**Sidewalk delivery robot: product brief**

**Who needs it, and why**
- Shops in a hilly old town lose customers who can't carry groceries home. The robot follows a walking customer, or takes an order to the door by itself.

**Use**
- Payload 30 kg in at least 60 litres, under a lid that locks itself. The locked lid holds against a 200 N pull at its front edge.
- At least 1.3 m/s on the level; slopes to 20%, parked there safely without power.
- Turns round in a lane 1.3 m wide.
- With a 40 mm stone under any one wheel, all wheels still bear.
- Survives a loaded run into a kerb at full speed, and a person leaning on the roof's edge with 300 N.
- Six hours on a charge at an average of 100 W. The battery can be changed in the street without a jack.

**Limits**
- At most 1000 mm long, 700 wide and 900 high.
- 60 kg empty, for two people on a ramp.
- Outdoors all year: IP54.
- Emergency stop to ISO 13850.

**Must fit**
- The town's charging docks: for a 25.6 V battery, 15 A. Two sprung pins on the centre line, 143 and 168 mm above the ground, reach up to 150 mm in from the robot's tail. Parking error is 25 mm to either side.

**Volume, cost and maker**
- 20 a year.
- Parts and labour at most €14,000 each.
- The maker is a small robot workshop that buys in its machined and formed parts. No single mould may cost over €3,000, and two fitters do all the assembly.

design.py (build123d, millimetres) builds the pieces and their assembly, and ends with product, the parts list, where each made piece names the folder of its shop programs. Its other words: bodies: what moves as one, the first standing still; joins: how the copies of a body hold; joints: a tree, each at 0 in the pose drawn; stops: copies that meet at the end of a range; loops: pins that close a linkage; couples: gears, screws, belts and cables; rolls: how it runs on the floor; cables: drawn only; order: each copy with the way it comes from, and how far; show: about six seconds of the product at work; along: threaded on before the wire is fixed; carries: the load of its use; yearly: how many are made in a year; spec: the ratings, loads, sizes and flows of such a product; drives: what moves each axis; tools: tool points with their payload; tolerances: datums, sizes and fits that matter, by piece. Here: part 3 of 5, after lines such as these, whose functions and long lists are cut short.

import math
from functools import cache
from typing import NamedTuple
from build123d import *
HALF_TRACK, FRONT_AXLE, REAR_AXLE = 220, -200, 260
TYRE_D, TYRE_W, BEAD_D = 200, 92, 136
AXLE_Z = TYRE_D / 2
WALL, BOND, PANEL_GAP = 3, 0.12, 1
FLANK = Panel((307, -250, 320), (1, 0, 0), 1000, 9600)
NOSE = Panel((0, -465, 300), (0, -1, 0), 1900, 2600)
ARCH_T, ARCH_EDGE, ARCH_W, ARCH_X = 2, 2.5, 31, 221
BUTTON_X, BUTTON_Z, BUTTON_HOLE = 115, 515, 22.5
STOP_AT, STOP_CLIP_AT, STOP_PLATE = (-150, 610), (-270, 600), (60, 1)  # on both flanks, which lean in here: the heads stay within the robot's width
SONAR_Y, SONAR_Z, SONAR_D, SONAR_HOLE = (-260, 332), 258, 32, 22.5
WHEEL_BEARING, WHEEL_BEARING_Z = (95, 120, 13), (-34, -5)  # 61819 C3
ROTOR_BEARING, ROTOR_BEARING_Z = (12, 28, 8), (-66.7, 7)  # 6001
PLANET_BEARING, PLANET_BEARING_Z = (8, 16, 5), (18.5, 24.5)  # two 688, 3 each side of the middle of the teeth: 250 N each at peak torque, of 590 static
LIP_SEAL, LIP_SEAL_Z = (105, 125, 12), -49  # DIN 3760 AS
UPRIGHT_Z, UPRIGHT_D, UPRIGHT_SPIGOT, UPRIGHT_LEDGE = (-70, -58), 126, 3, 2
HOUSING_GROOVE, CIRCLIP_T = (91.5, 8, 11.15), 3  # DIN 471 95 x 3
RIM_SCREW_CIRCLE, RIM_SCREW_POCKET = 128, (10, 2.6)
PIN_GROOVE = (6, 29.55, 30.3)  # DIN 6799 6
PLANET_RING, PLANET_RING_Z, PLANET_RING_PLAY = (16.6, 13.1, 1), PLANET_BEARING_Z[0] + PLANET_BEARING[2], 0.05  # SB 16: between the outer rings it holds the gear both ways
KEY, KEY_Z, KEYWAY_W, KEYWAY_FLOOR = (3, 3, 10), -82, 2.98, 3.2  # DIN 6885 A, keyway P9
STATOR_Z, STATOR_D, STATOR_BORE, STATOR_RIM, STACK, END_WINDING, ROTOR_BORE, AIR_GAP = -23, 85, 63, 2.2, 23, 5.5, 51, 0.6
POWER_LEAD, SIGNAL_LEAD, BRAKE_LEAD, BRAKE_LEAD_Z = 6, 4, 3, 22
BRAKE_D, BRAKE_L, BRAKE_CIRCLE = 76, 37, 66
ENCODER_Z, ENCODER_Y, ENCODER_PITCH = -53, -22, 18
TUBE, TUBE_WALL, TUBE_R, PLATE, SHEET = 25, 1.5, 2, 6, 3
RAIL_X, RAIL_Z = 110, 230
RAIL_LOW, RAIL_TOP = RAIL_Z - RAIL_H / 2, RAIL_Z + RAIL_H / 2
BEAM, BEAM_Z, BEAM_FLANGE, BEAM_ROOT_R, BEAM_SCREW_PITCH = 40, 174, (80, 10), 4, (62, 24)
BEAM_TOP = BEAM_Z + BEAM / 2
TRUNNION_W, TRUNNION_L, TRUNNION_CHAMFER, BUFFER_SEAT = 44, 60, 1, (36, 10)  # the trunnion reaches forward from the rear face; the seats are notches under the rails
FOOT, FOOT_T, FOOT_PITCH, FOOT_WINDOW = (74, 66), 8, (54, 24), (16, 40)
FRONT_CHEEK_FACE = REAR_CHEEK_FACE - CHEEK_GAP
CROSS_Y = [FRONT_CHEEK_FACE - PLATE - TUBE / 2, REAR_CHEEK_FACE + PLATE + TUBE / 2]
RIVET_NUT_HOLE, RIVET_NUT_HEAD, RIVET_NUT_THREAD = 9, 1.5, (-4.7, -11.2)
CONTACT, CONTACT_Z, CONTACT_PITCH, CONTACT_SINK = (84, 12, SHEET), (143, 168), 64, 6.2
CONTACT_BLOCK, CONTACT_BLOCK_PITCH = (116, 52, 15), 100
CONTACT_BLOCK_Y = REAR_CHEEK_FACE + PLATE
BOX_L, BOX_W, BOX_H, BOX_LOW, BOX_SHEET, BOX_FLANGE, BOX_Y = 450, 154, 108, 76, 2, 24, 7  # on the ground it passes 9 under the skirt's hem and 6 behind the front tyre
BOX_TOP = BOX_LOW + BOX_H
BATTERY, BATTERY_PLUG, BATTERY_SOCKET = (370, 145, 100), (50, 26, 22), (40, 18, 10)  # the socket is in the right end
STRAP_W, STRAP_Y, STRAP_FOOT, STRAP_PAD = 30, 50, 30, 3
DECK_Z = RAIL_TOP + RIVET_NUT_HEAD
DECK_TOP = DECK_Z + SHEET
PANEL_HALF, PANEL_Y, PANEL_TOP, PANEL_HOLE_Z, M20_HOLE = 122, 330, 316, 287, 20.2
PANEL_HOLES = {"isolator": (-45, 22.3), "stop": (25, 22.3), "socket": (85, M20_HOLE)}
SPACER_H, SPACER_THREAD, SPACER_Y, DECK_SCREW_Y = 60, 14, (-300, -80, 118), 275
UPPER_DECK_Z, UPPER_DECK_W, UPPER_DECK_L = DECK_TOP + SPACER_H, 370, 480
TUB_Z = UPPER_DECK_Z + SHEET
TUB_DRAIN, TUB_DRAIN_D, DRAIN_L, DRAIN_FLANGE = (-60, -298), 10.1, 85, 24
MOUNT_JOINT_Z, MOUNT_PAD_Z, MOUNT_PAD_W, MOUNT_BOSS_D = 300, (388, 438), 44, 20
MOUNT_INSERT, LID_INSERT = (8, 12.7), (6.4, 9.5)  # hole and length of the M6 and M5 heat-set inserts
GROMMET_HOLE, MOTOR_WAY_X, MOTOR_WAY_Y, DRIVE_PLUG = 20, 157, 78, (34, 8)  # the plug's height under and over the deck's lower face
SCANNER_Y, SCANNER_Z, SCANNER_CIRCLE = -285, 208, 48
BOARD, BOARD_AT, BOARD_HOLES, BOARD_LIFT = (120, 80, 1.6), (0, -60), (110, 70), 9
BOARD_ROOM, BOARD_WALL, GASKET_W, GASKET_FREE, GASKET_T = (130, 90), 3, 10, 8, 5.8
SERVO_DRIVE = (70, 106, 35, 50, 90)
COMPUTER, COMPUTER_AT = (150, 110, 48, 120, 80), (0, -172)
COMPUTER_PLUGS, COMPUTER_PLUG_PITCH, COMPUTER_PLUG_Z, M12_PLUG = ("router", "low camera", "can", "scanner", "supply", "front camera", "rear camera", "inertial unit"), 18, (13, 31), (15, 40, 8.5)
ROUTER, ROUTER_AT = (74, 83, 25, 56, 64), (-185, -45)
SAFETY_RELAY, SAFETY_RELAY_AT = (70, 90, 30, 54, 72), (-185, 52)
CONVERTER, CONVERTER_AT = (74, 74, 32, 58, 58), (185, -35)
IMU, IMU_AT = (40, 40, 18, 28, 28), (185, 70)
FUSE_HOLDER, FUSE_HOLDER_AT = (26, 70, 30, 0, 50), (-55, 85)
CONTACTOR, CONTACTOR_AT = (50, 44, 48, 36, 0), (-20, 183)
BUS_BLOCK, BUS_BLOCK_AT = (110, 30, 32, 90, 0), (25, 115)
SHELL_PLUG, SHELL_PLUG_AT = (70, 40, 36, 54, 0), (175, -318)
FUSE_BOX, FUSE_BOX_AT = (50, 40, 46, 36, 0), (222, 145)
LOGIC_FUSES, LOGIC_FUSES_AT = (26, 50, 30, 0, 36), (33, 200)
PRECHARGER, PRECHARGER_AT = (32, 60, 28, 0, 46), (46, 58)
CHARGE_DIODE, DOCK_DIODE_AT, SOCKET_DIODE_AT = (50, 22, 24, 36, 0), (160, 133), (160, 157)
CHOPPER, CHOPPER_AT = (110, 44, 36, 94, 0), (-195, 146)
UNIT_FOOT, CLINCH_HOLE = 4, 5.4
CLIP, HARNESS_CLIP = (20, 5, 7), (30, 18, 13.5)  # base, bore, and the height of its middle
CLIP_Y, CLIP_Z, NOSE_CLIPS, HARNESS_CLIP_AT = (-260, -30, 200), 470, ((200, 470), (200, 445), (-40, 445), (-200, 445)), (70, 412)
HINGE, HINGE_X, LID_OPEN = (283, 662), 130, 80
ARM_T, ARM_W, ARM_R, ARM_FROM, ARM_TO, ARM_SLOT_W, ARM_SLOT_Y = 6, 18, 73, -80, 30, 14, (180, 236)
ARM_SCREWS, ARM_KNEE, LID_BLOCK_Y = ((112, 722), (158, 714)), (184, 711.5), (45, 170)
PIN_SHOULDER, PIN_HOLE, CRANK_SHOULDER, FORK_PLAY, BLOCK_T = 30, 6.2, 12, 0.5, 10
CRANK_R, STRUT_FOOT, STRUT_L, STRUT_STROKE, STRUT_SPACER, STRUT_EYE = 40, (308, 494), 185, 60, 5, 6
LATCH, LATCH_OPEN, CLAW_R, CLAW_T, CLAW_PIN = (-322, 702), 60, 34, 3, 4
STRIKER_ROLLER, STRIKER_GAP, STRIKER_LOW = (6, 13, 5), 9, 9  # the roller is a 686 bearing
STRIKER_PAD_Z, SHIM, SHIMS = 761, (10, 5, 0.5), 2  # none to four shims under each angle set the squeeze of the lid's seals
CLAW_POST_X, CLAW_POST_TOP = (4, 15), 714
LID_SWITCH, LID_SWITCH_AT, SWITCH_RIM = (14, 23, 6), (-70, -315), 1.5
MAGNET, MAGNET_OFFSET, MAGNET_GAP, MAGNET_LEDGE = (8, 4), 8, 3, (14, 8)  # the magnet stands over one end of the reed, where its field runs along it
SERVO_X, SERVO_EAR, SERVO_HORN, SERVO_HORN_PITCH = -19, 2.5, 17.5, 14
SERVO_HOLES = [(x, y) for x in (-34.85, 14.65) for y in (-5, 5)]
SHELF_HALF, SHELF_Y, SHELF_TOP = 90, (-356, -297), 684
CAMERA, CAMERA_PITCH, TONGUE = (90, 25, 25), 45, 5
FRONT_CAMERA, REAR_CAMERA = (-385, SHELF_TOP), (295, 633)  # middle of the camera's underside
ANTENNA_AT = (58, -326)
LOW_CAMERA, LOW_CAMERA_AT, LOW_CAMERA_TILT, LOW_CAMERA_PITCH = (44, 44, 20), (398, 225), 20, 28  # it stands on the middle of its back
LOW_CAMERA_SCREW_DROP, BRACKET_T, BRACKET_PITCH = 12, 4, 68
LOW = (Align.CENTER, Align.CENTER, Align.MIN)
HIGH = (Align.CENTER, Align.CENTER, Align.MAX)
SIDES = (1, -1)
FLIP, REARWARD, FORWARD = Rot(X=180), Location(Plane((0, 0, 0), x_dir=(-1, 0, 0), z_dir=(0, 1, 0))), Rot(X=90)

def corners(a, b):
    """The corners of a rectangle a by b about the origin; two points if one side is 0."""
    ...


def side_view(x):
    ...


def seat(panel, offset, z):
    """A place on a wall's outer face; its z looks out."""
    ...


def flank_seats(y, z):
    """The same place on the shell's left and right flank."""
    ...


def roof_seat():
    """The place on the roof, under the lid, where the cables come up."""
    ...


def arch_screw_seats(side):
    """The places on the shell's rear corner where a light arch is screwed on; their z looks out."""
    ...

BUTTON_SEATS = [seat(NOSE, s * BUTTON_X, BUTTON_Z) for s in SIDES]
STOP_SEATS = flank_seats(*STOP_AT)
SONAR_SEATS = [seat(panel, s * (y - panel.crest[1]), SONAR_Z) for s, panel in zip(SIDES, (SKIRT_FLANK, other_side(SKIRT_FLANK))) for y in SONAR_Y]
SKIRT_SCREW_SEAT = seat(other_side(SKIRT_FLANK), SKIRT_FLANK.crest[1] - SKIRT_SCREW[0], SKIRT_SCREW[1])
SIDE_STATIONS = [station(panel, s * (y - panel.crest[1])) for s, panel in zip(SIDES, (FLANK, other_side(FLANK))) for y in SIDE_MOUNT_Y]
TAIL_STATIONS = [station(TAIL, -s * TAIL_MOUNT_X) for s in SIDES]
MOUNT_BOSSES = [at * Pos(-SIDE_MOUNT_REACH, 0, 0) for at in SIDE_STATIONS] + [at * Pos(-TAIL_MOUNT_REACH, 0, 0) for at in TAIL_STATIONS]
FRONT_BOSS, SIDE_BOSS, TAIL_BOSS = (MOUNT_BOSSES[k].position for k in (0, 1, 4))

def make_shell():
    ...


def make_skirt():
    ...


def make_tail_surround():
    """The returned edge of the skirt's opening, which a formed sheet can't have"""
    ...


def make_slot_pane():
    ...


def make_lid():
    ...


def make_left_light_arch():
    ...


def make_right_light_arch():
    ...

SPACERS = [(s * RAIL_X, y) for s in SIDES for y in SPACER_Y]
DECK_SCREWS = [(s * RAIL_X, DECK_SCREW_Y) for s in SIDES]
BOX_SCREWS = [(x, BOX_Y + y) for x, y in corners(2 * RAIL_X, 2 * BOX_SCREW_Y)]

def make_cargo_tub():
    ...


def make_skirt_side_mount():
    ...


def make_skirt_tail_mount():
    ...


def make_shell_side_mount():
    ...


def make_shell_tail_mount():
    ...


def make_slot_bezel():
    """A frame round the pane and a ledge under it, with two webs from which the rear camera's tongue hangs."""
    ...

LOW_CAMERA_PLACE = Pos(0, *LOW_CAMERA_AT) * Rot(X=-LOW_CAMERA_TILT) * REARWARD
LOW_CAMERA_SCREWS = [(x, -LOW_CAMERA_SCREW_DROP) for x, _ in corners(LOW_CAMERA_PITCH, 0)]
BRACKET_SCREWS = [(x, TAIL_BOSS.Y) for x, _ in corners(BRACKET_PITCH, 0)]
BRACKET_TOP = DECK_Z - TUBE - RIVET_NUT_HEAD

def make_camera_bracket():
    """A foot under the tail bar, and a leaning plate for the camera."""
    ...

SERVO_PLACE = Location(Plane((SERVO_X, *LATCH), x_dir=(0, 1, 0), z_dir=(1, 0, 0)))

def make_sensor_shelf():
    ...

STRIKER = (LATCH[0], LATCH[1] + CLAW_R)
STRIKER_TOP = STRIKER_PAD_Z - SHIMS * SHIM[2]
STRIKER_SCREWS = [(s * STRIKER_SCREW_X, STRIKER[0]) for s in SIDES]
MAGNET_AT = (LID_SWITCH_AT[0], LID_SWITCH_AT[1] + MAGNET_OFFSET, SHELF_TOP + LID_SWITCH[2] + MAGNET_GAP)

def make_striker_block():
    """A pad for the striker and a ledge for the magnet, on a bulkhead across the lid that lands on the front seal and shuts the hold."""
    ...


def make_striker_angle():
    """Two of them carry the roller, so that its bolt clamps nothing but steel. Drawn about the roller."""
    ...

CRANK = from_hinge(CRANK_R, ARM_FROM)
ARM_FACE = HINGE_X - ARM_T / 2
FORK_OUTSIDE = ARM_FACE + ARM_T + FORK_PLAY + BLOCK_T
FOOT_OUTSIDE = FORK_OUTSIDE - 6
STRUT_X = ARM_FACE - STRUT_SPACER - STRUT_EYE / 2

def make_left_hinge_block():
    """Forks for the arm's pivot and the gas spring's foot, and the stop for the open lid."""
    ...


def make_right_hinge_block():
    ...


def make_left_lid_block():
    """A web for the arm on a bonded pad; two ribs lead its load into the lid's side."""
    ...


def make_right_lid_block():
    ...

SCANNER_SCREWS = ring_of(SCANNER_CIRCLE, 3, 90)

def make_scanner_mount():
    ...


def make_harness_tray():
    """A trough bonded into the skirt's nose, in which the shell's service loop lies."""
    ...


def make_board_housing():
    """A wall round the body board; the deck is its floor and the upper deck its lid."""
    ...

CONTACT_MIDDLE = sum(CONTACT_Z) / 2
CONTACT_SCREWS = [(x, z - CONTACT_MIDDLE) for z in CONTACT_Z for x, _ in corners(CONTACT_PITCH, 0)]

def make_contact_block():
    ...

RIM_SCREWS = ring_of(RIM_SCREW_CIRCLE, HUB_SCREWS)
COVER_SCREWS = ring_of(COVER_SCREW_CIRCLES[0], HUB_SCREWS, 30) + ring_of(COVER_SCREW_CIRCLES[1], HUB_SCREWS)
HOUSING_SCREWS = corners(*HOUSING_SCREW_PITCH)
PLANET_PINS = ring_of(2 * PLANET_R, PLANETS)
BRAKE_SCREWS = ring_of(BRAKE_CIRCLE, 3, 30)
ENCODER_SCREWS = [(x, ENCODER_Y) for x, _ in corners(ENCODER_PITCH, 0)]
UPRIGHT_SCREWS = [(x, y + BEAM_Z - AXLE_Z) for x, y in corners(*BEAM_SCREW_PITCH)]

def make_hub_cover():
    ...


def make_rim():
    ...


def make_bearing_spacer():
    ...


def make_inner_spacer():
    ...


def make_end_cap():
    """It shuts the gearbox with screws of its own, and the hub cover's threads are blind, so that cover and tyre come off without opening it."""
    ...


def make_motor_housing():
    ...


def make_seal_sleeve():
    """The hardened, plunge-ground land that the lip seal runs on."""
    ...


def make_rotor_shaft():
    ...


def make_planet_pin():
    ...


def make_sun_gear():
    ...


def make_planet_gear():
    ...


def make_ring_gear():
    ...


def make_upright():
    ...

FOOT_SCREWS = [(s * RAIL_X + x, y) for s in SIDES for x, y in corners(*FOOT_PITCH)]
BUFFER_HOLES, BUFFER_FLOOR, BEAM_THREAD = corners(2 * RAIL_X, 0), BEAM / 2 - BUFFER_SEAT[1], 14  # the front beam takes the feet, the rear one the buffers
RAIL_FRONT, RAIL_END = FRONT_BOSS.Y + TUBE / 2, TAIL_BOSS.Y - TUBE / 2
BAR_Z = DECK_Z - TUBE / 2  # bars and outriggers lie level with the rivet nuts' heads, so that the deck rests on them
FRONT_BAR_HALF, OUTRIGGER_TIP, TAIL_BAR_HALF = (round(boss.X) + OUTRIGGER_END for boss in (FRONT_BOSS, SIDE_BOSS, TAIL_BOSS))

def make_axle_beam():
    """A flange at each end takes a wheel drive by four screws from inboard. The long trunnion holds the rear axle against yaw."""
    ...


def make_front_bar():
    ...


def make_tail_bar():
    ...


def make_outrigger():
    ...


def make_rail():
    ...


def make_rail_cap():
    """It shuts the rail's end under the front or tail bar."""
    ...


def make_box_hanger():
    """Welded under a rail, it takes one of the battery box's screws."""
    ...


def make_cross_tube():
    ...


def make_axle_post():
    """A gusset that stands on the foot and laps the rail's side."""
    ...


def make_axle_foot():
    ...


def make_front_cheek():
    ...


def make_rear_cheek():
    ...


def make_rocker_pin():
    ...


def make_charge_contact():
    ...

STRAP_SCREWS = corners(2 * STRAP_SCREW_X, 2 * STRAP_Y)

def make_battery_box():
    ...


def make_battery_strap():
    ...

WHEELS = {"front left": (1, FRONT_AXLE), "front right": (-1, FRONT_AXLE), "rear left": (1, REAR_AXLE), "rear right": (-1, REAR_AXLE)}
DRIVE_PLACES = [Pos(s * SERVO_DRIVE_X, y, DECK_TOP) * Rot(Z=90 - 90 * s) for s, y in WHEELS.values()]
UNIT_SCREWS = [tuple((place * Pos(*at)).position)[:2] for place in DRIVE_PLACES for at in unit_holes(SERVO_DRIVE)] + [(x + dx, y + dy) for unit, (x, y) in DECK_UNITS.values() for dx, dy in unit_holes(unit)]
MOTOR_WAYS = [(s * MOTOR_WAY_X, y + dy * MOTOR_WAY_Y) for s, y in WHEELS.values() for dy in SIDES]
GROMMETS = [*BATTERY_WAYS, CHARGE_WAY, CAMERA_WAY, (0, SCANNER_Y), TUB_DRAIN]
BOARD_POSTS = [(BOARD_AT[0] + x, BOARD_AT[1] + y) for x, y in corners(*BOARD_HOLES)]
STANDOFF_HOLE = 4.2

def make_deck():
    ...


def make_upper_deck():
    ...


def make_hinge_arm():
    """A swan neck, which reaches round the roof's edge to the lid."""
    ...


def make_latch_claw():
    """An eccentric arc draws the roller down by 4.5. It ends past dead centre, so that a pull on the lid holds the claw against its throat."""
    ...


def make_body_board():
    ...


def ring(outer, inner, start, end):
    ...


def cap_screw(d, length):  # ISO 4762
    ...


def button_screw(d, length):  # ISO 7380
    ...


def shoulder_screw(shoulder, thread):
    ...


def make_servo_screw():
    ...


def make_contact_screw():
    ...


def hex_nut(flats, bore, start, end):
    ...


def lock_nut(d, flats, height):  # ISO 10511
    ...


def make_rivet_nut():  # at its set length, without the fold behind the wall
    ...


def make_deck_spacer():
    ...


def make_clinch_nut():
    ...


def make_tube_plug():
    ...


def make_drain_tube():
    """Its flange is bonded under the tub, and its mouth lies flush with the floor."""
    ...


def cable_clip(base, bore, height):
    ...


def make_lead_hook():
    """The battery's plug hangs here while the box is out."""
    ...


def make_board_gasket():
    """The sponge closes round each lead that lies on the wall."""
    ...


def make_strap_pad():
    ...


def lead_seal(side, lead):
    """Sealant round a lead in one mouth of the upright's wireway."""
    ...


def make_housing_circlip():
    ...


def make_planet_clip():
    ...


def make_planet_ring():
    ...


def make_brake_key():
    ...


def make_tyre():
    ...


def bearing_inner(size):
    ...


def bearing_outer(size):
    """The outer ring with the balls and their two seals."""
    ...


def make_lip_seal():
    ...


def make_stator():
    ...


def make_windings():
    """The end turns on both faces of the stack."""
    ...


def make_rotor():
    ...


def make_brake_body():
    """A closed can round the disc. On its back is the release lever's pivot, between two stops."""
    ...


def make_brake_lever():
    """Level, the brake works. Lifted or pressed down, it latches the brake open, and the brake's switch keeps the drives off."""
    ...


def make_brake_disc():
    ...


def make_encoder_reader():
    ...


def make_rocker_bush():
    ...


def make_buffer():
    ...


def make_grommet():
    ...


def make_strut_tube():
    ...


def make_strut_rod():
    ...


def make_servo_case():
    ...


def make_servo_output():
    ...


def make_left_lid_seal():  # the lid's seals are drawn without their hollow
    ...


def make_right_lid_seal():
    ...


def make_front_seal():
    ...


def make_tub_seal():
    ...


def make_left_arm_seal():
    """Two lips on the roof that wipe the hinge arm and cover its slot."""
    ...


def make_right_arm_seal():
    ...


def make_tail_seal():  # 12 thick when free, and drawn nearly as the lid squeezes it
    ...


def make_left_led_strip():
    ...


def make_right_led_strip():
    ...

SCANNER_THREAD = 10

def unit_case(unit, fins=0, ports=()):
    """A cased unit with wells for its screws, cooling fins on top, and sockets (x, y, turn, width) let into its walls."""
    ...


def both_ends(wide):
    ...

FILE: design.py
COMPUTER_SOCKETS = {name: Pos(COMPUTER_PLUG_PITCH * (k - len(COMPUTER_PLUGS) // 2), -COMPUTER[1] / 2, COMPUTER_PLUG_Z[k % 2]) * FORWARD for k, name in enumerate(COMPUTER_PLUGS)}


def make_computer():
    """All its sockets look to the nose, where a hand reaches them under the tub."""
    with BuildPart() as computer:
        add(unit_case(COMPUTER, 14))
        with Locations(*COMPUTER_SOCKETS.values()):
            Cylinder(6, M12_PLUG[2] + 1, align=HIGH, mode=Mode.SUBTRACT)
    return computer.part


def make_computer_plug():
    d, length, thread = M12_PLUG
    with BuildPart() as plug:
        for size, start, end in ((12, -thread, 0), (d, 0, length - 12), (d - 6, length - 12, length)):
            add(ring(size, 0, start, end))
    return plug.part


def make_drive_plug():
    """Its socket's thread goes through the deck at z = 0, and the plug hangs under it."""
    under, over = DRIVE_PLUG
    with BuildPart() as plug:
        for d, start, end in ((20, -over, 0), (24, 0, 14), (19, 14, under)):
            add(ring(d, 0, start, end))
    return plug.part


ON_BATTERY = Pos(-BATTERY[0] / 2, 0, BATTERY[2] / 2) * Rot(Y=-90)


def make_battery():
    with BuildPart() as battery:
        Box(*BATTERY, align=LOW)
        fillet(battery.edges().filter_by(Axis.Y), 3)
        with Locations(ON_BATTERY):
            Box(*BATTERY_SOCKET, align=HIGH, mode=Mode.SUBTRACT)
    return battery.part


def make_battery_plug():
    with BuildPart() as plug:
        Box(*BATTERY_PLUG, align=LOW)
        fillet(plug.edges().filter_by(Axis.Z), 3)
        Box(BATTERY_SOCKET[0] + 0.06, BATTERY_SOCKET[1] + 0.06, BATTERY_SOCKET[2], align=HIGH)  # over its seal, as the socket squeezes it
    return plug.part


def make_scanner():
    with BuildPart() as scanner:
        for d, start, end in ((62, -20, 0), (52, -34, -20), (56, -44, -34)):
            add(ring(d, 0, start, end))
        fillet(scanner.edges().sort_by(Axis.Z)[0], 4)
        with Locations(*SCANNER_SCREWS):
            Hole(2, SCANNER_THREAD)
    return scanner.part


def make_lid_switch():
    with BuildPart() as switch:
        with BuildSketch():
            RectangleRounded(*LID_SWITCH[:2], 1)
        extrude(amount=LID_SWITCH[2])
    return switch.part


def make_camera():
    length, depth, height = CAMERA
    with BuildPart() as camera:
        with BuildSketch(Plane.XZ):
            with Locations((0, height / 2)):
                RectangleRounded(length, height, 10)
        extrude(amount=depth / 2, both=True)
        with Locations(*[Pos(x, depth / 2, height / 2) * Rot(X=90) for x in (-28, 0, 28)]):
            Cylinder(5, 2, mode=Mode.SUBTRACT)
        with Locations(*corners(CAMERA_PITCH, 0)):
            Cylinder(1.5, 6, align=LOW, mode=Mode.SUBTRACT)
    return camera.part


def make_low_camera():
    width, height, depth = LOW_CAMERA
    with BuildPart() as camera:
        with BuildSketch():
            RectangleRounded(width, height, 6)
        extrude(amount=depth)
        chamfer(camera.edges().group_by(Axis.Z)[-1], 1.5)
        with BuildSketch(Plane.XY.offset(depth)):
            RectangleRounded(width - 16, height - 20, 4)
        extrude(amount=-1, mode=Mode.SUBTRACT)
        with Locations(*LOW_CAMERA_SCREWS):
            Cylinder(1.5, 7, align=LOW, mode=Mode.SUBTRACT)
    return camera.part


def panel_fitting(head_d, head_h, barrel_d, thread, depth, face_d):
    """A head with a groove round its face, on a threaded barrel that goes through the panel at z = 0."""
    with BuildPart() as part:
        Cylinder(head_d / 2, head_h, align=LOW)
        chamfer(part.edges().sort_by(Axis.Z)[-1], 0.8)
        Cylinder(barrel_d / 2, thread, align=HIGH)
        Cylinder(barrel_d / 2 - 1, depth, align=HIGH)
        add(ring(face_d + 1.5, face_d, head_h - 0.8, head_h), mode=Mode.SUBTRACT)
    return part.part


SONAR_DEPTH, BUTTON_DEPTH, SOCKET_DEPTH, STOP_DEPTH, ISOLATOR_DEPTH = 24, 30, 18, 47, 38


def make_stop_head():
    with BuildPart() as head:
        add(ring(16, 0, 11, 20))
        add(ring(30, 0, 20, 39))
        fillet(head.edges().sort_by(Axis.Z)[-1], 6)
    return head.part


def make_stop_contacts():
    with BuildPart() as block:
        with Locations((0, 0, -15)):
            Box(28, 38, STOP_DEPTH - 15, align=HIGH)
        Hole(9.97, 22)
    return block.part


def make_isolator():
    with BuildPart() as isolator:
        add(ring(44, 0, -ISOLATOR_DEPTH, -SHEET))
        add(ring(22, 0, -SHEET, 14))
        with Locations((0, 0, 14)):
            Hole(5, 10)
        with Locations((0, 0, 4)):  # the bayonet keeps the key in while it is switched on
            Cylinder(8, 4, align=LOW, mode=Mode.SUBTRACT)
            Box(3.4, 15.5, 10, align=LOW, mode=Mode.SUBTRACT)
    return isolator.part


def make_isolator_key():
    with BuildPart() as key:
        add(ring(10, 0, 4, 24))
        with Locations((0, 0, 6.45)):
            Cylinder(1.5, 14, rotation=(0, 90, 0))
        with BuildSketch(Plane.XY.offset(20)):
            SlotOverall(44, 11)
        extrude(amount=14)
    return key.part


# ======== Places

HUBS = [Location(Plane((s * HALF_TRACK, y, AXLE_Z), x_dir=(0, s, 0), z_dir=(s, 0, 0))) for s, y in WHEELS.values()]
COVER_FACE = TYRE_W / 2 + SHEET
ON_UPRIGHT = Pos(0, 0, UPRIGHT_Z[0]) * FLIP
ON_SPIGOT = Pos(0, 0, UPRIGHT_Z[1] + UPRIGHT_SPIGOT)
CONTACT_PLACE = Pos(0, CONTACT_BLOCK_Y, CONTACT_MIDDLE) * REARWARD
BOX_PLACE = Pos(0, BOX_Y, BOX_LOW)
ON_PANEL = {name: Pos(x, PANEL_Y, PANEL_HOLE_Z) * REARWARD for name, (x, _) in PANEL_HOLES.items()}
STOP_PLACES = [ON_PANEL["stop"], *[at * Pos(0, 0, STOP_PLATE[1]) for at in STOP_SEATS]]
CAMERA_PLACES = [Pos(0, *FRONT_CAMERA) * Rot(Z=180), Pos(0, *REAR_CAMERA)]
STRUT_WAY = (Vector(0, *CRANK) - Vector(0, *STRUT_FOOT)).normalized()
BOARD_Z = DECK_TOP + BOARD_LIFT
STRIKER_HALF = STRIKER_GAP / 2 + SHEET
INSIDE = Pos(0, 0, -WALL - BOND) * FLIP
CLIP_SEATS = [seat(FLANK, y - FLANK.crest[1], CLIP_Z) * INSIDE for y in CLIP_Y]
NOSE_CLIP_SEATS = [seat(NOSE, *at) * INSIDE for at in NOSE_CLIPS]
STOP_CLIP_SEATS = [at * INSIDE for at in flank_seats(*STOP_CLIP_AT)]
HARNESS_SEAT = seat(NOSE, *HARNESS_CLIP_AT) * INSIDE * Rot(Z=90)
HOOK_SEAT = SKIRT_SCREW_SEAT * Pos(0, 0, -WALL - 0.06) * FLIP
LEVER_TURNS = [0 if s * y > 0 else 180 for s, y in WHEELS.values()]  # each release lever points to the nearer end of the robot
BAR_ENDS = [Pos(s * x, boss.Y, BAR_Z) * Rot(Y=90 * s) for x, boss in ((FRONT_BAR_HALF, FRONT_BOSS), (OUTRIGGER_TIP, SIDE_BOSS), (TAIL_BAR_HALF, TAIL_BOSS)) for s in SIDES]
ON_COMPUTER = {name: Pos(*COMPUTER_AT, DECK_TOP) * at for name, at in COMPUTER_SOCKETS.items()}
ARCH_SCREW_SEATS = [at for s in SIDES for at in arch_screw_seats(s)]
BATTERY_PLUG_PLACE = BOX_PLACE * Pos(0, 0, BOX_SHEET) * ON_BATTERY
AT_STRIKER = Pos(0, *STRIKER) * Rot(Y=90)
NUT_FACES = ((FORK_OUTSIDE, HINGE), (FOOT_OUTSIDE, STRUT_FOOT))


def on_hubs(places, z=0, turn=Location()):
    """These places across the axle, at z along it, on every wheel."""
    return [hub * Pos(*at, z) * turn for hub in HUBS for at in places]


def along_hubs(*zs):
    return [hub * Pos(0, 0, z) for hub in HUBS for z in zs]

def on_planets(*zs):
    return [at * Pos(0, 0, z) for at in on_hubs(PLANET_PINS) for z in zs]


def inboard(x, places):
    """Side-view places at x on both hinges; their z looks inboard."""
    return [Pos(s * x, *at) * Rot(Y=-90 * s) for s in SIDES for at in places]


if __name__ == "__main__":
    tyre, hub_cover, rim, end_cap, housing, upright = make_tyre(), make_hub_cover(), make_rim(), make_end_cap(), make_motor_housing(), make_upright()
    shaft, sun, planet, ring_gear, planet_pin, planet_clip = make_rotor_shaft(), make_sun_gear(), make_planet_gear(), make_ring_gear(), make_planet_pin(), make_planet_clip()
    stator, windings, rotor, brake, brake_disc, lever = make_stator(), make_windings(), make_rotor(), make_brake_body(), make_brake_disc(), make_brake_lever()
    key, reader, lip_seal, circlip, beam, rail = make_brake_key(), make_encoder_reader(), make_lip_seal(), make_housing_circlip(), make_axle_beam(), make_rail()
    cross_tube, post, foot, rivet_nut, bush, buffer = make_cross_tube(), make_axle_post(), make_axle_foot(), make_rivet_nut(), make_rocker_bush(), make_buffer()
    contact, strap, grommet, spacer, camera, arm = make_charge_contact(), make_battery_strap(), make_grommet(), make_deck_spacer(), make_camera(), make_hinge_arm()
    skirt_side, skirt_tail, shell_side, shell_tail = make_skirt_side_mount(), make_skirt_tail_mount(), make_shell_side_mount(), make_shell_tail_mount()
    bearing_spacer, clinch_nut, tube_plug, clip, strap_pad = make_bearing_spacer(), make_clinch_nut(), make_tube_plug(), cable_clip(*CLIP), make_strap_pad()
    outrigger, drive_plug, computer_plug, diode = make_outrigger(), make_drive_plug(), make_computer_plug(), unit_case(CHARGE_DIODE)
    inner_spacer, power_seal, signal_seal = make_inner_spacer(), lead_seal(1, POWER_LEAD), lead_seal(-1, SIGNAL_LEAD)
    sleeve, planet_ring, rail_cap, hanger, striker_angle = make_seal_sleeve(), make_planet_ring(), make_rail_cap(), make_box_hanger(), make_striker_angle()
    drive = unit_case(SERVO_DRIVE, 7, [*both_ends(44), (-1, 0, 90, 70)])
    sonar, button = panel_fitting(SONAR_D, 3, 22, 14, SONAR_DEPTH, 21), panel_fitting(25, 2.2, 22, 16, BUTTON_DEPTH, 17)
    inner = {size: bearing_inner(size) for size in (WHEEL_BEARING, ROTOR_BEARING, PLANET_BEARING, STRIKER_ROLLER)}
    outer = {size: bearing_outer(size) for size in inner}
    assembly = Compound(children=[
        Pos() * make_shell(),  # Shell-1
        Pos() * make_skirt(),  # Skirt-1
        Pos() * make_lid(),  # Lid-1
        Pos() * make_left_light_arch(),  # Left light arch-1
        Pos() * make_right_light_arch(),  # Right light arch-1
        *[at * Pos(0, 0, BOND + ARCH_T) * button_screw(3, 10) for at in ARCH_SCREW_SEATS],  # Arch screw
        *[at * Pos(0, 0, -WALL - 0.15) * FLIP * lock_nut(3, 5.5, 4) for at in ARCH_SCREW_SEATS],  # Arch nut
        Pos() * make_tail_surround(),  # Tail surround-1
        Pos() * make_left_led_strip(),  # Left LED strip-1
        Pos() * make_right_led_strip(),  # Right LED strip-1
        Pos() * make_left_lid_seal(),  # Left lid seal-1
        Pos() * make_right_lid_seal(),  # Right lid seal-1
        Pos() * make_tail_seal(),  # Tail seal-1
        Pos() * make_front_seal(),  # Front seal-1
        Pos() * make_tub_seal(),  # Tub seal-1
        Pos() * make_left_arm_seal(),  # Left arm seal-1
        Pos() * make_right_arm_seal(),  # Right arm seal-1
        Pos() * make_slot_bezel(),  # Slot bezel-1
        Pos() * make_slot_pane(),  # Slot pane-1
        BUTTON_SEATS[0] * button,  # Call button-1
        BUTTON_SEATS[1] * button,  # Start button-1
        *[at * hex_nut(25, 22, -WALL - 3.05, -WALL - 0.05) for at in BUTTON_SEATS + [stop * Pos(0, 0, -0.06) for stop in STOP_SEATS]],  # Button nut
        *[at * ring(STOP_PLATE[0], BUTTON_HOLE, 0, STOP_PLATE[1]) for at in STOP_SEATS],  # Stop plate
        *[at * sonar for at in SONAR_SEATS],  # Ultrasonic sensor
        *[at * hex_nut(25, 22, -WALL - 3.05, -WALL - 0.05) for at in SONAR_SEATS],  # Sensor nut
        SKIRT_SCREW_SEAT * button_screw(5, 12),  # Skirt screw-1
        HOOK_SEAT * make_lead_hook(),  # Lead hook-1
        HOOK_SEAT * Pos(0, 0, 2) * lock_nut(5, 8, 6),  # Skirt nut-1
        Pos() * make_harness_tray(),  # Harness tray-1
        *[at * skirt_side for at in SIDE_STATIONS],  # Skirt side mount
        *[at * skirt_tail for at in TAIL_STATIONS],  # Skirt tail mount
        *[at * shell_side for at in SIDE_STATIONS],  # Shell side mount
        *[at * shell_tail for at in TAIL_STATIONS],  # Shell tail mount
        *[at * Pos(0, 0, MOUNT_JOINT_Z + 2.2) * FLIP * ring(MOUNT_INSERT[0], 6, -MOUNT_INSERT[1], 0) for at in MOUNT_BOSSES],  # Mount insert
        *[at * Pos(0, 0, DECK_Z - TUBE_WALL) * FLIP * cap_screw(6, 65) for at in MOUNT_BOSSES],  # Shell screw
        *[at * clip for at in CLIP_SEATS + NOSE_CLIP_SEATS + STOP_CLIP_SEATS],  # Cable clip
        HARNESS_SEAT * cable_clip(*HARNESS_CLIP),  # Harness clip-1
        Pos() * make_cargo_tub(),  # Cargo tub-1
        Pos(*TUB_DRAIN, TUB_Z + WALL) * make_drain_tube(),  # Drain tube-1
        Pos() * make_left_hinge_block(),  # Left hinge block-1
        Pos() * make_right_hinge_block(),  # Right hinge block-1
        Pos() * make_left_lid_block(),  # Left lid block-1
        Pos() * make_right_lid_block(),  # Right lid block-1
        *[side_view(s * HINGE_X - ARM_T / 2) * arm for s in SIDES],  # Hinge arm
        *[at * ring(LID_INSERT[0], 5, -LID_INSERT[1], 0) for at in inboard(ARM_FACE + ARM_T, ARM_SCREWS)],  # Lid insert
        *[at * cap_screw(5, 16) for at in inboard(ARM_FACE, ARM_SCREWS)],  # Arm screw
        *[at * shoulder_screw(PIN_SHOULDER, 9.5) for x, pin in NUT_FACES for at in inboard(x - PIN_SHOULDER, [pin])],  # Hinge pin
        *[at * FLIP * ring(10, 5.3, 0, 1) for x, pin in NUT_FACES for at in inboard(x, [pin])],  # Hinge washer
        *[at * FLIP * lock_nut(5, 8, 6) for x, pin in NUT_FACES for at in inboard(x + 1, [pin])],  # Hinge nut
        *[at * shoulder_screw(CRANK_SHOULDER, ARM_T) for at in inboard(ARM_FACE - CRANK_SHOULDER, [CRANK])],  # Strut crank pin
        *[at * ring(10, 6.1, 0, STRUT_SPACER - 0.1) for at in inboard(ARM_FACE, [CRANK])],  # Strut spacer
        *[Location(Plane((s * STRUT_X, *CRANK), x_dir=-STRUT_WAY, z_dir=(1, 0, 0))) * make_strut_tube() for s in SIDES],  # Gas spring tube
        *[Location(Plane((s * STRUT_X, *STRUT_FOOT), x_dir=STRUT_WAY, z_dir=(1, 0, 0))) * make_strut_rod() for s in SIDES],  # Gas spring rod
        Pos() * make_striker_block(),  # Striker block-1
        AT_STRIKER * Pos(0, 0, -STRIKER_ROLLER[2] / 2) * outer[STRIKER_ROLLER],  # Striker roller outer-1
        AT_STRIKER * Pos(0, 0, -STRIKER_ROLLER[2] / 2) * inner[STRIKER_ROLLER],  # Striker roller inner-1
        *[AT_STRIKER * turn * ring(8, 6.2, STRIKER_ROLLER[2] / 2, STRIKER_GAP / 2) for turn in (Location(), FLIP)],  # Striker sleeve
        *[Pos(*at, STRIKER_PAD_Z) * FLIP * ring(LID_INSERT[0], 5, -LID_INSERT[1], 0) for at in STRIKER_SCREWS],  # Lid insert
        *[Pos(*at, STRIKER_PAD_Z - k * SHIM[2]) * FLIP * ring(*SHIM[:2], 0, SHIM[2]) for k in range(SHIMS) for at in STRIKER_SCREWS],  # Striker shim
        *[Pos(0, *STRIKER) * Rot(Z=90 - 90 * s) * striker_angle for s in SIDES],  # Striker angle
        *[Pos(*at, STRIKER_TOP - SHEET) * FLIP * button_screw(5, 12) for at in STRIKER_SCREWS],  # Striker screw
        Pos(STRIKER_HALF, *STRIKER) * Rot(Y=90) * cap_screw(6, 25),  # Striker bolt-1
        Pos(-STRIKER_HALF, *STRIKER) * Rot(Y=-90) * lock_nut(6, 10, 7),  # Striker nut-1
        Pos(*MAGNET_AT) * ring(MAGNET[0], 0, 0, MAGNET[1]),  # Lid magnet-1
        Pos(*LID_SWITCH_AT, SHELF_TOP) * make_lid_switch(),  # Lid switch-1
        Pos(CLAW_POST_X[1] - 16.3, *LATCH) * Rot(Y=90) * ring(CLAW_PIN, 0, 0, 16),  # Claw pin-1
        Pos() * make_sensor_shelf(),  # Sensor shelf-1
        SERVO_PLACE * make_servo_case(),  # Latch servo-1
        SERVO_PLACE * make_servo_output(),  # Latch servo horn-1
        *[SERVO_PLACE * Pos(*at) * FLIP * make_servo_screw() for at in SERVO_HOLES],  # Servo screw
        SERVO_PLACE * Pos(0, 0, SERVO_HORN) * make_latch_claw(),  # Latch claw-1
        *[SERVO_PLACE * Pos(*at, SERVO_HORN + CLAW_T) * button_screw(3, 6) for at in corners(SERVO_HORN_PITCH, 0)],  # Claw screw
        *[at * camera for at in CAMERA_PLACES],  # Depth camera
        *[at * Pos(*xy, -TONGUE) * FLIP * button_screw(3, 10) for at in CAMERA_PLACES for xy in corners(CAMERA_PITCH, 0)],  # Camera screw
        Pos(*ANTENNA_AT, SHELF_TOP) * ring(46, 0, 0, 14),  # Antenna-1
        roof_seat() * grommet,  # Roof grommet-1
        *[hub * Rot(Y=90 - 90 * s) * tyre for hub, (s, _) in zip(HUBS, WHEELS.values())],  # Tyre
        *[at * hub_cover for at in along_hubs(TYRE_W / 2)],  # Hub cover
        *[at * button_screw(4, 35) for at in on_hubs(RIM_SCREWS, TYRE_W / 2 - RIM_SCREW_POCKET[1])],  # Rim screw
        *[at * button_screw(4, 10) for at in on_hubs(COVER_SCREWS, COVER_FACE)],  # Cover screw
        *[hub * rim for hub in HUBS],  # Rim
        *[hub * bearing_spacer for hub in HUBS],  # Bearing spacer
        *[hub * inner_spacer for hub in HUBS],  # Inner spacer
        *[hub * end_cap for hub in HUBS],  # End cap
        *[hub * ring_gear for hub in HUBS],  # Ring gear
        *[at * lip_seal for at in along_hubs(LIP_SEAL_Z)],  # Lip seal
        *[at * outer[WHEEL_BEARING] for at in along_hubs(*WHEEL_BEARING_Z)],  # Wheel bearing outer
        *[at * inner[WHEEL_BEARING] for at in along_hubs(*WHEEL_BEARING_Z)],  # Wheel bearing inner
        *[at * circlip for at in along_hubs(HOUSING_GROOVE[1])],  # Housing circlip
        *[hub * housing for hub in HUBS],  # Motor housing
        *[hub * sleeve for hub in HUBS],  # Seal sleeve
        *[at * planet_pin for at in on_hubs(PLANET_PINS)],  # Planet pin
        *[at * planet for at in on_hubs(PLANET_PINS)],  # Planet gear
        *[at * outer[PLANET_BEARING] for at in on_planets(*PLANET_BEARING_Z)],  # Planet bearing outer
        *[at * inner[PLANET_BEARING] for at in on_planets(*PLANET_BEARING_Z)],  # Planet bearing inner
        *[at * planet_ring for at in on_planets(PLANET_RING_Z)],  # Planet circlip
        *[at * ring(10, 8.1, 0, PLANET_RING[2]) for at in on_planets(PLANET_RING_Z)],  # Planet spacer
        *[at * planet_clip for at in on_hubs(PLANET_PINS, PIN_GROOVE[1])],  # Planet clip
        *[hub * sun for hub in HUBS],  # Sun gear
        *[hub * shaft for hub in HUBS],  # Rotor shaft
        *[at * outer[ROTOR_BEARING] for at in along_hubs(*ROTOR_BEARING_Z)],  # Rotor bearing outer
        *[at * inner[ROTOR_BEARING] for at in along_hubs(*ROTOR_BEARING_Z)],  # Rotor bearing inner
        *[at * stator for at in along_hubs(STATOR_Z)],  # Stator
        *[at * windings for at in along_hubs(STATOR_Z)],  # Windings
        *[at * rotor for at in along_hubs(STATOR_Z)],  # Rotor
        *[at * ring(30, 15, 0, 6) for at in along_hubs(ENCODER_Z)],  # Encoder ring
        *[hub * ON_SPIGOT * reader for hub in HUBS],  # Encoder reader
        *[hub * ON_SPIGOT * Pos(*at, 4) * cap_screw(3, 10) for hub in HUBS for at in ENCODER_SCREWS],  # Encoder screw
        *[hub * upright for hub in HUBS],  # Upright
        *[hub * power_seal for hub in HUBS],  # Power lead seal
        *[hub * signal_seal for hub in HUBS],  # Signal lead seal
        *[at * cap_screw(5, 20) for at in on_hubs(HOUSING_SCREWS, UPRIGHT_Z[0], FLIP)],  # Housing screw
        *[hub * ON_UPRIGHT * brake for hub in HUBS],  # Brake
        *[hub * ON_UPRIGHT * brake_disc for hub in HUBS],  # Brake disc
        *[hub * Pos(0, KEYWAY_FLOOR, KEY_Z) * key for hub in HUBS],  # Brake key
        *[at * cap_screw(4, 45) for at in on_hubs(BRAKE_SCREWS, UPRIGHT_Z[0] - BRAKE_L, FLIP)],  # Brake screw
        *[hub * ON_UPRIGHT * Rot(Z=turn) * lever for hub, turn in zip(HUBS, LEVER_TURNS)],  # Brake lever
        *[at * cap_screw(6, 20) for at in on_hubs(UPRIGHT_SCREWS, UPRIGHT_Z[0] + UPRIGHT_LEDGE - BEAM_FLANGE[1], FLIP)],  # Upright screw
        *[Pos(0, y, BEAM_Z) * beam for y in (FRONT_AXLE, REAR_AXLE)],  # Axle beam
        *[Pos(x, FRONT_AXLE + y, BEAM_TOP + FOOT_T) * cap_screw(6, 20) for x, y in FOOT_SCREWS],  # Axle screw
        *[Pos(0, REAR_AXLE + BEAM / 2 - y, BEAM_Z) * turn * bush for y, turn in ((TRUNNION_L, FORWARD), (0, REARWARD))],  # Rocker bush
        *[Pos(s * RAIL_X, REAR_AXLE, BEAM_Z + BUFFER_FLOOR) * buffer for s in SIDES],  # Buffer
        Pos(0, FRONT_CHEEK_FACE, BEAM_Z) * REARWARD * make_rocker_pin(),  # Rocker pin-1
        Pos(0, FRONT_CHEEK_FACE - PLATE, BEAM_Z) * FORWARD * ring(24, 13, 0, 2.5),  # Rocker washer-1
        Pos(0, FRONT_CHEEK_FACE - PLATE - 2.5, BEAM_Z) * FORWARD * lock_nut(12, 18, 14.4),  # Rocker nut-1
        *[Pos(s * RAIL_X, 0, RAIL_Z) * rail for s in SIDES],  # Rail
        *[Pos(s * RAIL_X, y, RAIL_LOW) * Rot(Z=turn) * FORWARD * rail_cap for s in SIDES for y, turn in ((RAIL_FRONT, 0), (RAIL_END, 180))],  # Rail cap
        *[Pos(*at, BOX_TOP) * FLIP * hanger for at in BOX_SCREWS],  # Box hanger
        Pos(0, FRONT_BOSS.Y, BAR_Z) * make_front_bar(),  # Front bar-1
        Pos(0, TAIL_BOSS.Y, BAR_Z) * make_tail_bar(),  # Tail bar-1
        *[Pos(0, SIDE_BOSS.Y, BAR_Z) * Rot(Z=90 - 90 * s) * outrigger for s in SIDES],  # Outrigger
        *[at * tube_plug for at in BAR_ENDS],  # Tube plug
        *[Pos(0, y, RAIL_Z) * cross_tube for y in CROSS_Y],  # Cross tube
        *[Pos(s * RAIL_X, FRONT_AXLE, BEAM_TOP + FOOT_T) * side_view(x) * post for s in SIDES for x in (TUBE / 2, -TUBE / 2 - SHEET)],  # Axle post
        *[Pos(s * RAIL_X, FRONT_AXLE, BEAM_TOP) * foot for s in SIDES],  # Axle foot
        Pos(0, FRONT_CHEEK_FACE, BEAM_Z) * FORWARD * make_front_cheek(),  # Front cheek-1
        Pos(0, CONTACT_BLOCK_Y, BEAM_Z) * FORWARD * make_rear_cheek(),  # Rear cheek-1
        *[Pos(*at, RAIL_TOP) * rivet_nut for at in SPACERS + DECK_SCREWS],  # Rivet nut
        *[Pos(*at, DECK_Z - TUBE) * FLIP * rivet_nut for at in BRACKET_SCREWS],  # Rivet nut
        Pos() * make_camera_bracket(),  # Camera bracket-1
        *[Pos(*at, BRACKET_TOP - BRACKET_T) * FLIP * ring(12, 6.4, 0, 1.6) for at in BRACKET_SCREWS],  # Bracket washer
        *[Pos(*at, BRACKET_TOP - BRACKET_T - 1.6) * FLIP * button_screw(6, 20) for at in BRACKET_SCREWS],  # Bracket screw
        LOW_CAMERA_PLACE * make_low_camera(),  # Low camera-1
        *[LOW_CAMERA_PLACE * Pos(*at, -BRACKET_T) * FLIP * button_screw(3, 10) for at in LOW_CAMERA_SCREWS],  # Low camera screw
        CONTACT_PLACE * make_contact_block(),  # Contact block-1
        *[CONTACT_PLACE * Pos(*at, CONTACT_BLOCK[2]) * button_screw(5, 20) for at in corners(CONTACT_BLOCK_PITCH, 0)],  # Block screw
        *[CONTACT_PLACE * Pos(0, z - CONTACT_MIDDLE, CONTACT_BLOCK[2]) * contact for z in CONTACT_Z],  # Charge contact
        *[CONTACT_PLACE * Pos(*at, CONTACT_BLOCK[2] + CONTACT[2] - 1.6) * make_contact_screw() for at in CONTACT_SCREWS],  # Contact screw
        BOX_PLACE * make_battery_box(),  # Battery box-1
        BOX_PLACE * Pos(0, 0, BOX_SHEET) * make_battery(),  # Battery-1
        BATTERY_PLUG_PLACE * make_battery_plug(),  # Battery plug-1
        *[BOX_PLACE * Pos(0, s * (BOX_W / 2 - BOX_SHEET), BATTERY[2] / 2) * Rot(X=90 * s) * strap_pad for s in SIDES],  # Side pad
        *[BOX_PLACE * Pos(0, s * STRAP_Y, BOX_SHEET) * strap for s in SIDES],  # Battery strap
        *[BOX_PLACE * Pos(0, s * STRAP_Y, BOX_SHEET + BATTERY[2]) * strap_pad for s in SIDES],  # Strap pad
        *[BOX_PLACE * Pos(*at) * FLIP * button_screw(5, 12) for at in STRAP_SCREWS],  # Strap screw
        *[BOX_PLACE * Pos(*at, 2 * BOX_SHEET) * lock_nut(5, 8, 6) for at in STRAP_SCREWS],  # Strap nut
        *[Pos(*at, BOX_TOP - BOX_SHEET) * FLIP * cap_screw(6, 16) for at in BOX_SCREWS],  # Box screw
        Pos(0, 0, DECK_Z) * make_deck(),  # Deck-1
        *[Pos(*at, DECK_TOP) * cap_screw(6, 16) for at in DECK_SCREWS],  # Deck screw
        *[Pos(*at, DECK_TOP) * grommet for at in GROMMETS],  # Grommet
        *[Pos(*at, DECK_Z) * FLIP * drive_plug for at in MOTOR_WAYS],  # Drive plug
        *[Pos(*at, DECK_Z) * FLIP * hex_nut(23, 20, -SHEET - 3, -SHEET) for at in MOTOR_WAYS],  # Plug nut
        *[at * drive for at in DRIVE_PLACES],  # Servo drive
        Pos(*COMPUTER_AT, DECK_TOP) * make_computer(),  # Computer-1
        *[at * computer_plug for at in ON_COMPUTER.values()],  # Computer plug
        Pos(*ROUTER_AT, DECK_TOP) * unit_case(ROUTER, 0, [(0, -1, 0, 56), (1, 0, 90, 60)]),  # Router-1
        Pos(*SAFETY_RELAY_AT, DECK_TOP) * unit_case(SAFETY_RELAY, 0, [(1, 0, 90, 76)]),  # Safety relay-1
        Pos(*CONVERTER_AT, DECK_TOP) * unit_case(CONVERTER, 8),  # Converter-1
        Pos(*IMU_AT, DECK_TOP) * unit_case(IMU),  # Inertial unit-1
        Pos(*FUSE_HOLDER_AT, DECK_TOP) * unit_case(FUSE_HOLDER, 0, both_ends(14)),  # Fuse holder-1
        Pos(*CONTACTOR_AT, DECK_TOP) * unit_case(CONTACTOR, 0, both_ends(40)),  # Contactor-1
        Pos(*BUS_BLOCK_AT, DECK_TOP) * unit_case(BUS_BLOCK, 0, both_ends(100)),  # Bus block-1
        Pos(*SHELL_PLUG_AT, DECK_TOP) * unit_case(SHELL_PLUG, 0, both_ends(58)),  # Shell plug-1
        Pos(*FUSE_BOX_AT, DECK_TOP) * unit_case(FUSE_BOX),  # Fuse box-1
        Pos(*LOGIC_FUSES_AT, DECK_TOP) * unit_case(LOGIC_FUSES),  # Logic fuse box-1
        Pos(*PRECHARGER_AT, DECK_TOP) * unit_case(PRECHARGER),  # Precharger-1
        Pos(*DOCK_DIODE_AT, DECK_TOP) * diode,  # Dock diode-1
        Pos(*SOCKET_DIODE_AT, DECK_TOP) * diode,  # Charge diode-1
        Pos(*CHOPPER_AT, DECK_TOP) * unit_case(CHOPPER, 12),  # Brake chopper-1
        *[Pos(*at, DECK_Z) * FLIP * clinch_nut for at in UNIT_SCREWS],  # Unit nut
        *[Pos(*at, DECK_TOP + UNIT_FOOT) * cap_screw(4, 10) for at in UNIT_SCREWS],  # Unit screw
        *[Pos(*at, DECK_Z) * ring(STANDOFF_HOLE, 3, 0, SHEET + BOARD_LIFT) for at in BOARD_POSTS],  # Board standoff
        Pos(*BOARD_AT, BOARD_Z) * make_body_board(),  # Body board-1
        Pos(*BOARD_AT, DECK_TOP) * make_board_housing(),  # Board housing-1
        Pos(*BOARD_AT, UPPER_DECK_Z - GASKET_FREE) * make_board_gasket(),  # Board gasket-1
        *[Pos(*at, BOARD_Z + BOARD[2]) * button_screw(3, 8) for at in BOARD_POSTS],  # Board screw
        Pos(0, SCANNER_Y, SCANNER_Z) * make_scanner_mount(),  # Scanner mount-1
        Pos(0, SCANNER_Y, SCANNER_Z) * make_scanner(),  # Laser scanner-1
        *[Pos(x, SCANNER_Y + y, DECK_TOP) * cap_screw(4, 55) for x, y in SCANNER_SCREWS],  # Scanner screw
        *[at * panel_fitting(29.5, 11, 22, 13, 22, 20) for at in STOP_PLACES],  # Stop button
        *[at * make_stop_head() for at in STOP_PLACES],  # Stop button head
        *[at * make_stop_contacts() for at in STOP_PLACES],  # Stop contacts
        ON_PANEL["stop"] * hex_nut(25, 22, -SHEET - 3, -SHEET),  # Panel nut-1
        ON_PANEL["isolator"] * make_isolator(),  # Isolator-1
        ON_PANEL["isolator"] * make_isolator_key(),  # Isolator key-1

        ON_PANEL["isolator"] * Pos(0, 0, SHEET + 3) * hex_nut(25, 22, -SHEET - 3, -SHEET),  # Panel nut-2
        ON_PANEL["socket"] * panel_fitting(24, 6, 20, 10, SOCKET_DEPTH, 15),  # Charge socket-1
        ON_PANEL["socket"] * hex_nut(23, 20, -SHEET - 3, -SHEET),  # Socket nut-1
        *[Pos(*at, DECK_TOP + 9) * ring(6, 0, -25, 0) for at in SPACERS],  # Deck stud
        *[Pos(*at, DECK_TOP) * spacer for at in SPACERS],  # Deck spacer
        Pos(0, 0, UPPER_DECK_Z) * make_upper_deck(),  # Upper deck-1
        *[Pos(*at, TUB_Z + WALL) * ring(18, 6.4, 0, 1.6) for at in SPACERS],  # Tub washer
        *[Pos(*at, TUB_Z + WALL + 1.6) * button_screw(6, 20) for at in SPACERS],  # Tub screw
    ])


# ======== The product


def made(name, material, finish, **more):
    return {name: {"folder": name.lower().replace(" ", "_"), "material": material, "finish": finish, **more}}


def bought(name, sold_as, material, finish, grams, **more):
    return {name: {"bought": sold_as, "material": material, "finish": finish, "grams": grams, **more}}


def thread(d, pitch, start, end, at=(0, 0), male=False):
    return {"male": male, "d": d, "pitch": pitch, "from": [*at, start], "to": [*at, end]}


def copies(name, count, start=0):
    return [f"{name}-{start + k + 1}" for k in range(count)]


def of_wheel(k, *names, each=1):
    """The copies of these pieces in wheel drive k."""
    return [copy for name in names for copy in copies(name, each, k * each)]


def bearing(name, number):
    return [f"{name} outer-{number}", f"{name} inner-{number}"]


def put(what, way=None, travel=40, **more):
    return {"put": [what] if isinstance(what, str) else what, **({"from": list(way), "travel": travel} if way else {}), **more}


def group(name, *steps):
    return {"group": name, "steps": list(steps)}


def normal(place, sign=1):
    return list(Plane(place).z_dir * sign)


UP, DOWN, FORE, AFT, LEFT, RIGHT = (0, 0, 1), (0, 0, -1), (0, -1, 0), (0, 1, 0), (1, 0, 0), (-1, 0, 0)
HANDS = {"left": 1, "right": -1}
ALU, SHEET_ALU, STEEL, RAIL_STEEL = "aluminium 6061-T6", "aluminium 5052-H32", "mild steel S235", "structural steel S355"
MOTOR = "frameless torque motor 85 x 23, bore 51, 2.4 N m, Hall sensors"  # 10.5 A rated, 29 A peak; 1600 rpm on 48 V, so 840 on the battery. Its thermistor shares the Hall lead
BRAKE = "enclosed spring-applied brake 2 N m, 24 V, bore 10, 76 x 47, IP65, with latching release lever and switch"
ENCODER = "magnetic encoder ring and reader 30, bore 15, 4096 steps"
GAS_SPRING = "gas spring with eyes 6/15, stroke 60, length 185, 100 N"
SERVO = "hobby servo standard 60 g, digital, 180 deg, 2 N m, waterproof, with metal disc horn"
STOP_BUTTON = "emergency stop button 22 mm, 30 mm head, twist release, IP65"
ISOLATOR = "sealed battery isolator switch 100 A, IP67, with key"
LID_SEAL = "self-adhesive soft hollow EPDM sponge profile 10 x 5"  # about 45 N/m at 30%
STAINLESS = {"material": "stainless steel 304", "finish": "stainless steel"}
STANDARD = {
    "Shell screw": "ISO4762 M6x65", "Hinge washer": "ISO7089 M5", "Hinge nut": "ISO7040 M5", "Arm screw": "ISO4762 M5x16", "Servo screw": "TAPPING 3.5x9.5", "Arch screw": "ISO7380 M3x10", "Arch nut": "ISO10511 M3",
    "Claw screw": "ISO7380 M3x6", "Camera screw": "ISO7380 M3x10", "Striker bolt": "ISO4762 M6x25", "Striker nut": "ISO7040 M6", "Rim screw": "ISO7380 M4x35", "Cover screw": "ISO7380 M4x10", "Planet clip": "DIN6799 6",
    "Planet bearing outer": "BEARING 688", "Planet bearing inner": "BEARING 688", "Rotor bearing outer": "BEARING 6001", "Rotor bearing inner": "BEARING 6001", "Encoder screw": "ISO4762 M3x10",
    "Housing screw": "ISO4762 M5x20", "Brake screw": "ISO4762 M4x45", "Upright screw": "ISO4762 M6x20", "Axle screw": "ISO4762 M6x20", "Rocker washer": "ISO7089 M12",
    "Rocker nut": "ISO7040 M12", "Block screw": "ISO7380 M5x20", "Strap screw": "ISO7380 M5x12", "Strap nut": "ISO7040 M5", "Box screw": "ISO4762 M6x16", "Deck screw": "ISO4762 M6x16",
    "Striker screw": "ISO7380 M5x12", "Skirt nut": "ISO7040 M5", "Striker roller outer": "BEARING 686", "Striker roller inner": "BEARING 686", "Lid magnet": "MAGNET 8x4", "Claw pin": "ISO2338 4x16", "Deck stud": "ROD M6x25", "Unit nut": "CLINCH M4",
    "Unit screw": "ISO4762 M4x10", "Board standoff": "STANDOFF M3x12", "Board screw": "ISO7380 M3x8", "Scanner screw": "ISO4762 M4x55", "Tub screw": "ISO7380 M6x20", "Bracket washer": "ISO7089 M6", "Bracket screw": "ISO7380 M6x20", "Low camera screw": "ISO7380 M3x10",
}
PIECES = {
    **made("Shell", "ABS", "white paint"),
    **made("Skirt", "ABS", "black paint"),
    **made("Lid", "acrylic", "black plastic"),  # smoked, and clear to infrared: the front camera looks through it
    **made("Left light arch", "acrylic", "#dde3fa plastic"),
    **made("Right light arch", "acrylic", "#dde3fa plastic"),
    **made("Cargo tub", "ABS", "grey plastic"),
    **made("Slot pane", "acrylic", "#5b6675 plastic"),  # tinted: the rear camera looks through it
    **{k: v for name in ("Skirt side mount", "Skirt tail mount", "Shell side mount", "Shell tail mount", "Left hinge block", "Right hinge block", "Left lid block", "Right lid block", "Striker block", "Sensor shelf", "Scanner mount", "Contact block", "Board housing", "Harness tray", "Tail surround", "Camera bracket") for k, v in made(name, "PA12", "black plastic").items()},
    **made("Slot bezel", "PA12", "grey plastic"),
    **made("Hinge arm", "stainless steel 304", "stainless steel"),
    **made("Latch claw", "stainless steel 304", "stainless steel"),
    **made("Striker angle", "stainless steel 304", "stainless steel"),
    **made("Hub cover", SHEET_ALU, "grey anodised aluminium"),
    **made("Rim", ALU, "black anodised aluminium"),
    **made("Bearing spacer", ALU, "aluminium"),
    **made("Inner spacer", ALU, "aluminium"),
    **made("End cap", ALU, "aluminium"),
    **made("Motor housing", ALU, "dark grey anodised aluminium"),
    **made("Upright", ALU, "black anodised aluminium"),
    **made("Axle beam", ALU, "black anodised aluminium"),
    **{k: v for name in ("Rotor shaft", "Planet pin") for k, v in made(name, "steel C45", "steel").items()},
    **{k: v for name in ("Sun gear", "Planet gear") for k, v in made(name, "case-hardening steel 16MnCr5", "steel").items()},
    **made("Ring gear", "alloy steel 42CrMo4", "blackened steel"),
    **made("Rocker pin", "stainless steel 420", "stainless steel"),  # from bar that is sold quenched and tempered
    **made("Seal sleeve", "stainless steel 420", "stainless steel"),
    **{k: v for name in ("Rail", "Rail cap", "Cross tube", "Axle post", "Axle foot", "Front cheek", "Rear cheek") for k, v in made(name, RAIL_STEEL, "black paint").items()},
    **{k: v for name in ("Front bar", "Tail bar", "Outrigger", "Box hanger") for k, v in made(name, STEEL, "black paint").items()},
    **made("Charge contact", "copper", "copper"),
    **made("Battery box", SHEET_ALU, "black paint"),
    **made("Battery strap", SHEET_ALU, "aluminium"),
    **made("Deck", SHEET_ALU, "black anodised aluminium"),
    **made("Upper deck", SHEET_ALU, "aluminium"),
    **made("Body board", "FR4", "green"),
    **{name: {"bought": size, **(STAINLESS if size.startswith("ISO") else {})} for name, size in STANDARD.items()},
    "Skirt screw": {"bought": "ISO7380 M5x12", **STAINLESS, "finish": "blackened steel"},
    **bought("Tyre", "foam-filled tractor-tread tyre 200 x 92, for a 136 rim", "rubber NR", "black rubber", 1000),
    **bought("Wheel bearing outer", "thin section ball bearing 61819 C3, 95 x 120 x 13", "bearing steel", "steel", 175),
    **bought("Wheel bearing inner", "thin section ball bearing 61819 C3, 95 x 120 x 13", "bearing steel", "steel", 120),
    **bought("Lip seal", "radial shaft seal DIN 3760 AS 105 x 125 x 12, with dust lip", "rubber NBR", "black rubber", 55),
    **bought("Housing circlip", "shaft circlip DIN 471 95 x 3, groove 91.5 x 3.15", "spring steel", "blackened steel", 49),
    **bought("Planet circlip", "bore circlip without lugs SB 16 x 1, groove 16.6 x 1.1", "spring steel", "blackened steel", 0.6),
    **bought("Planet spacer", "shim ring 8 x 10 x 1", "spring steel", "steel", 0.2),
    **bought("Stator", MOTOR, "laminated silicon steel", "steel", 291),
    **bought("Windings", MOTOR, "copper, potted", "copper", 170),
    **bought("Rotor", MOTOR, "steel ring with neodymium magnets", "nickel", 191),
    **bought("Encoder ring", ENCODER, "steel", "blackened steel", 22),
    **bought("Encoder reader", ENCODER, "PBT", "blue plastic", 6),
    **bought("Brake", BRAKE, STEEL, "dark grey paint", 820),
    **bought("Brake lever", BRAKE, STEEL, "black paint", 25),
    **bought("Brake disc", BRAKE, "steel hub, aluminium disc with linings", "black", 53),
    **bought("Brake key", "parallel key DIN 6885 A 3 x 3 x 10", "steel C45", "steel", 0.7),
    **bought("Rocker bush", "flanged composite bush 20 x 23 x 21.5, flange 30", "mild steel strip with sintered bronze and PTFE lining", "tin-plated steel", 19.6),
    **bought("Buffer", "rubber buffer 25 x 15, one stud M6", "rubber NR", "black rubber", 18, threads=[thread(6, 1, 0, -12, male=True)]),
    **bought("Rivet nut", "steel rivet nut M6, flat head, for a 9 hole, as set", "zinc steel", "zinc steel", 4.3, threads=[thread(6, 1, *RIVET_NUT_THREAD)]),
    # Knurled inserts, drawn as set in their holes
    **bought("Mount insert", "brass heat-set insert M6 x 12.7, for an 8.0 hole", "brass", "brass", 2.6, threads=[thread(6, 1, 0, -MOUNT_INSERT[1])]),
    **bought("Lid insert", "brass heat-set insert M5 x 9.5, for a 6.4 hole", "brass", "brass", 1.2, threads=[thread(5, 0.8, 0, -LID_INSERT[1])]),
    **bought("Deck spacer", "aluminium standoff M6 x 60, 10 across flats, tapped 14 deep at both ends", ALU, "aluminium", 12, threads=[thread(6, 1, 0, SPACER_THREAD), thread(6, 1, SPACER_H, SPACER_H - SPACER_THREAD)]),
    **bought("Tube plug", "tube end plug for tube 25 x 25 x 1-2.5", "HDPE", "black plastic", 3.7),
    **bought("Drain tube", "flanged drain tube 10 x 8 x 85 with a dust flap", "PVC", "grey plastic", 4),  # the flap isn't drawn
    **bought("Cable clip", "self-adhesive cable clip 20 x 20, for 5 mm", "PA6", "black plastic", 1.5),
    **bought("Harness clip", "self-adhesive cable clip 30 x 30, for 18 mm", "PA6", "black plastic", 5),
    **bought("Lead hook", "open cable hook 9 mm, for an M5 screw", "PA6", "black plastic", 1.5),
    **bought("Board gasket", "self-adhesive EPDM sponge strip 10 x 8", "foam", "black rubber", 4),
    **{k: v for name in ("Strap pad", "Side pad") for k, v in bought(name, "self-adhesive EPDM sponge strip 30 x 3", "foam", "black rubber", 4).items()},
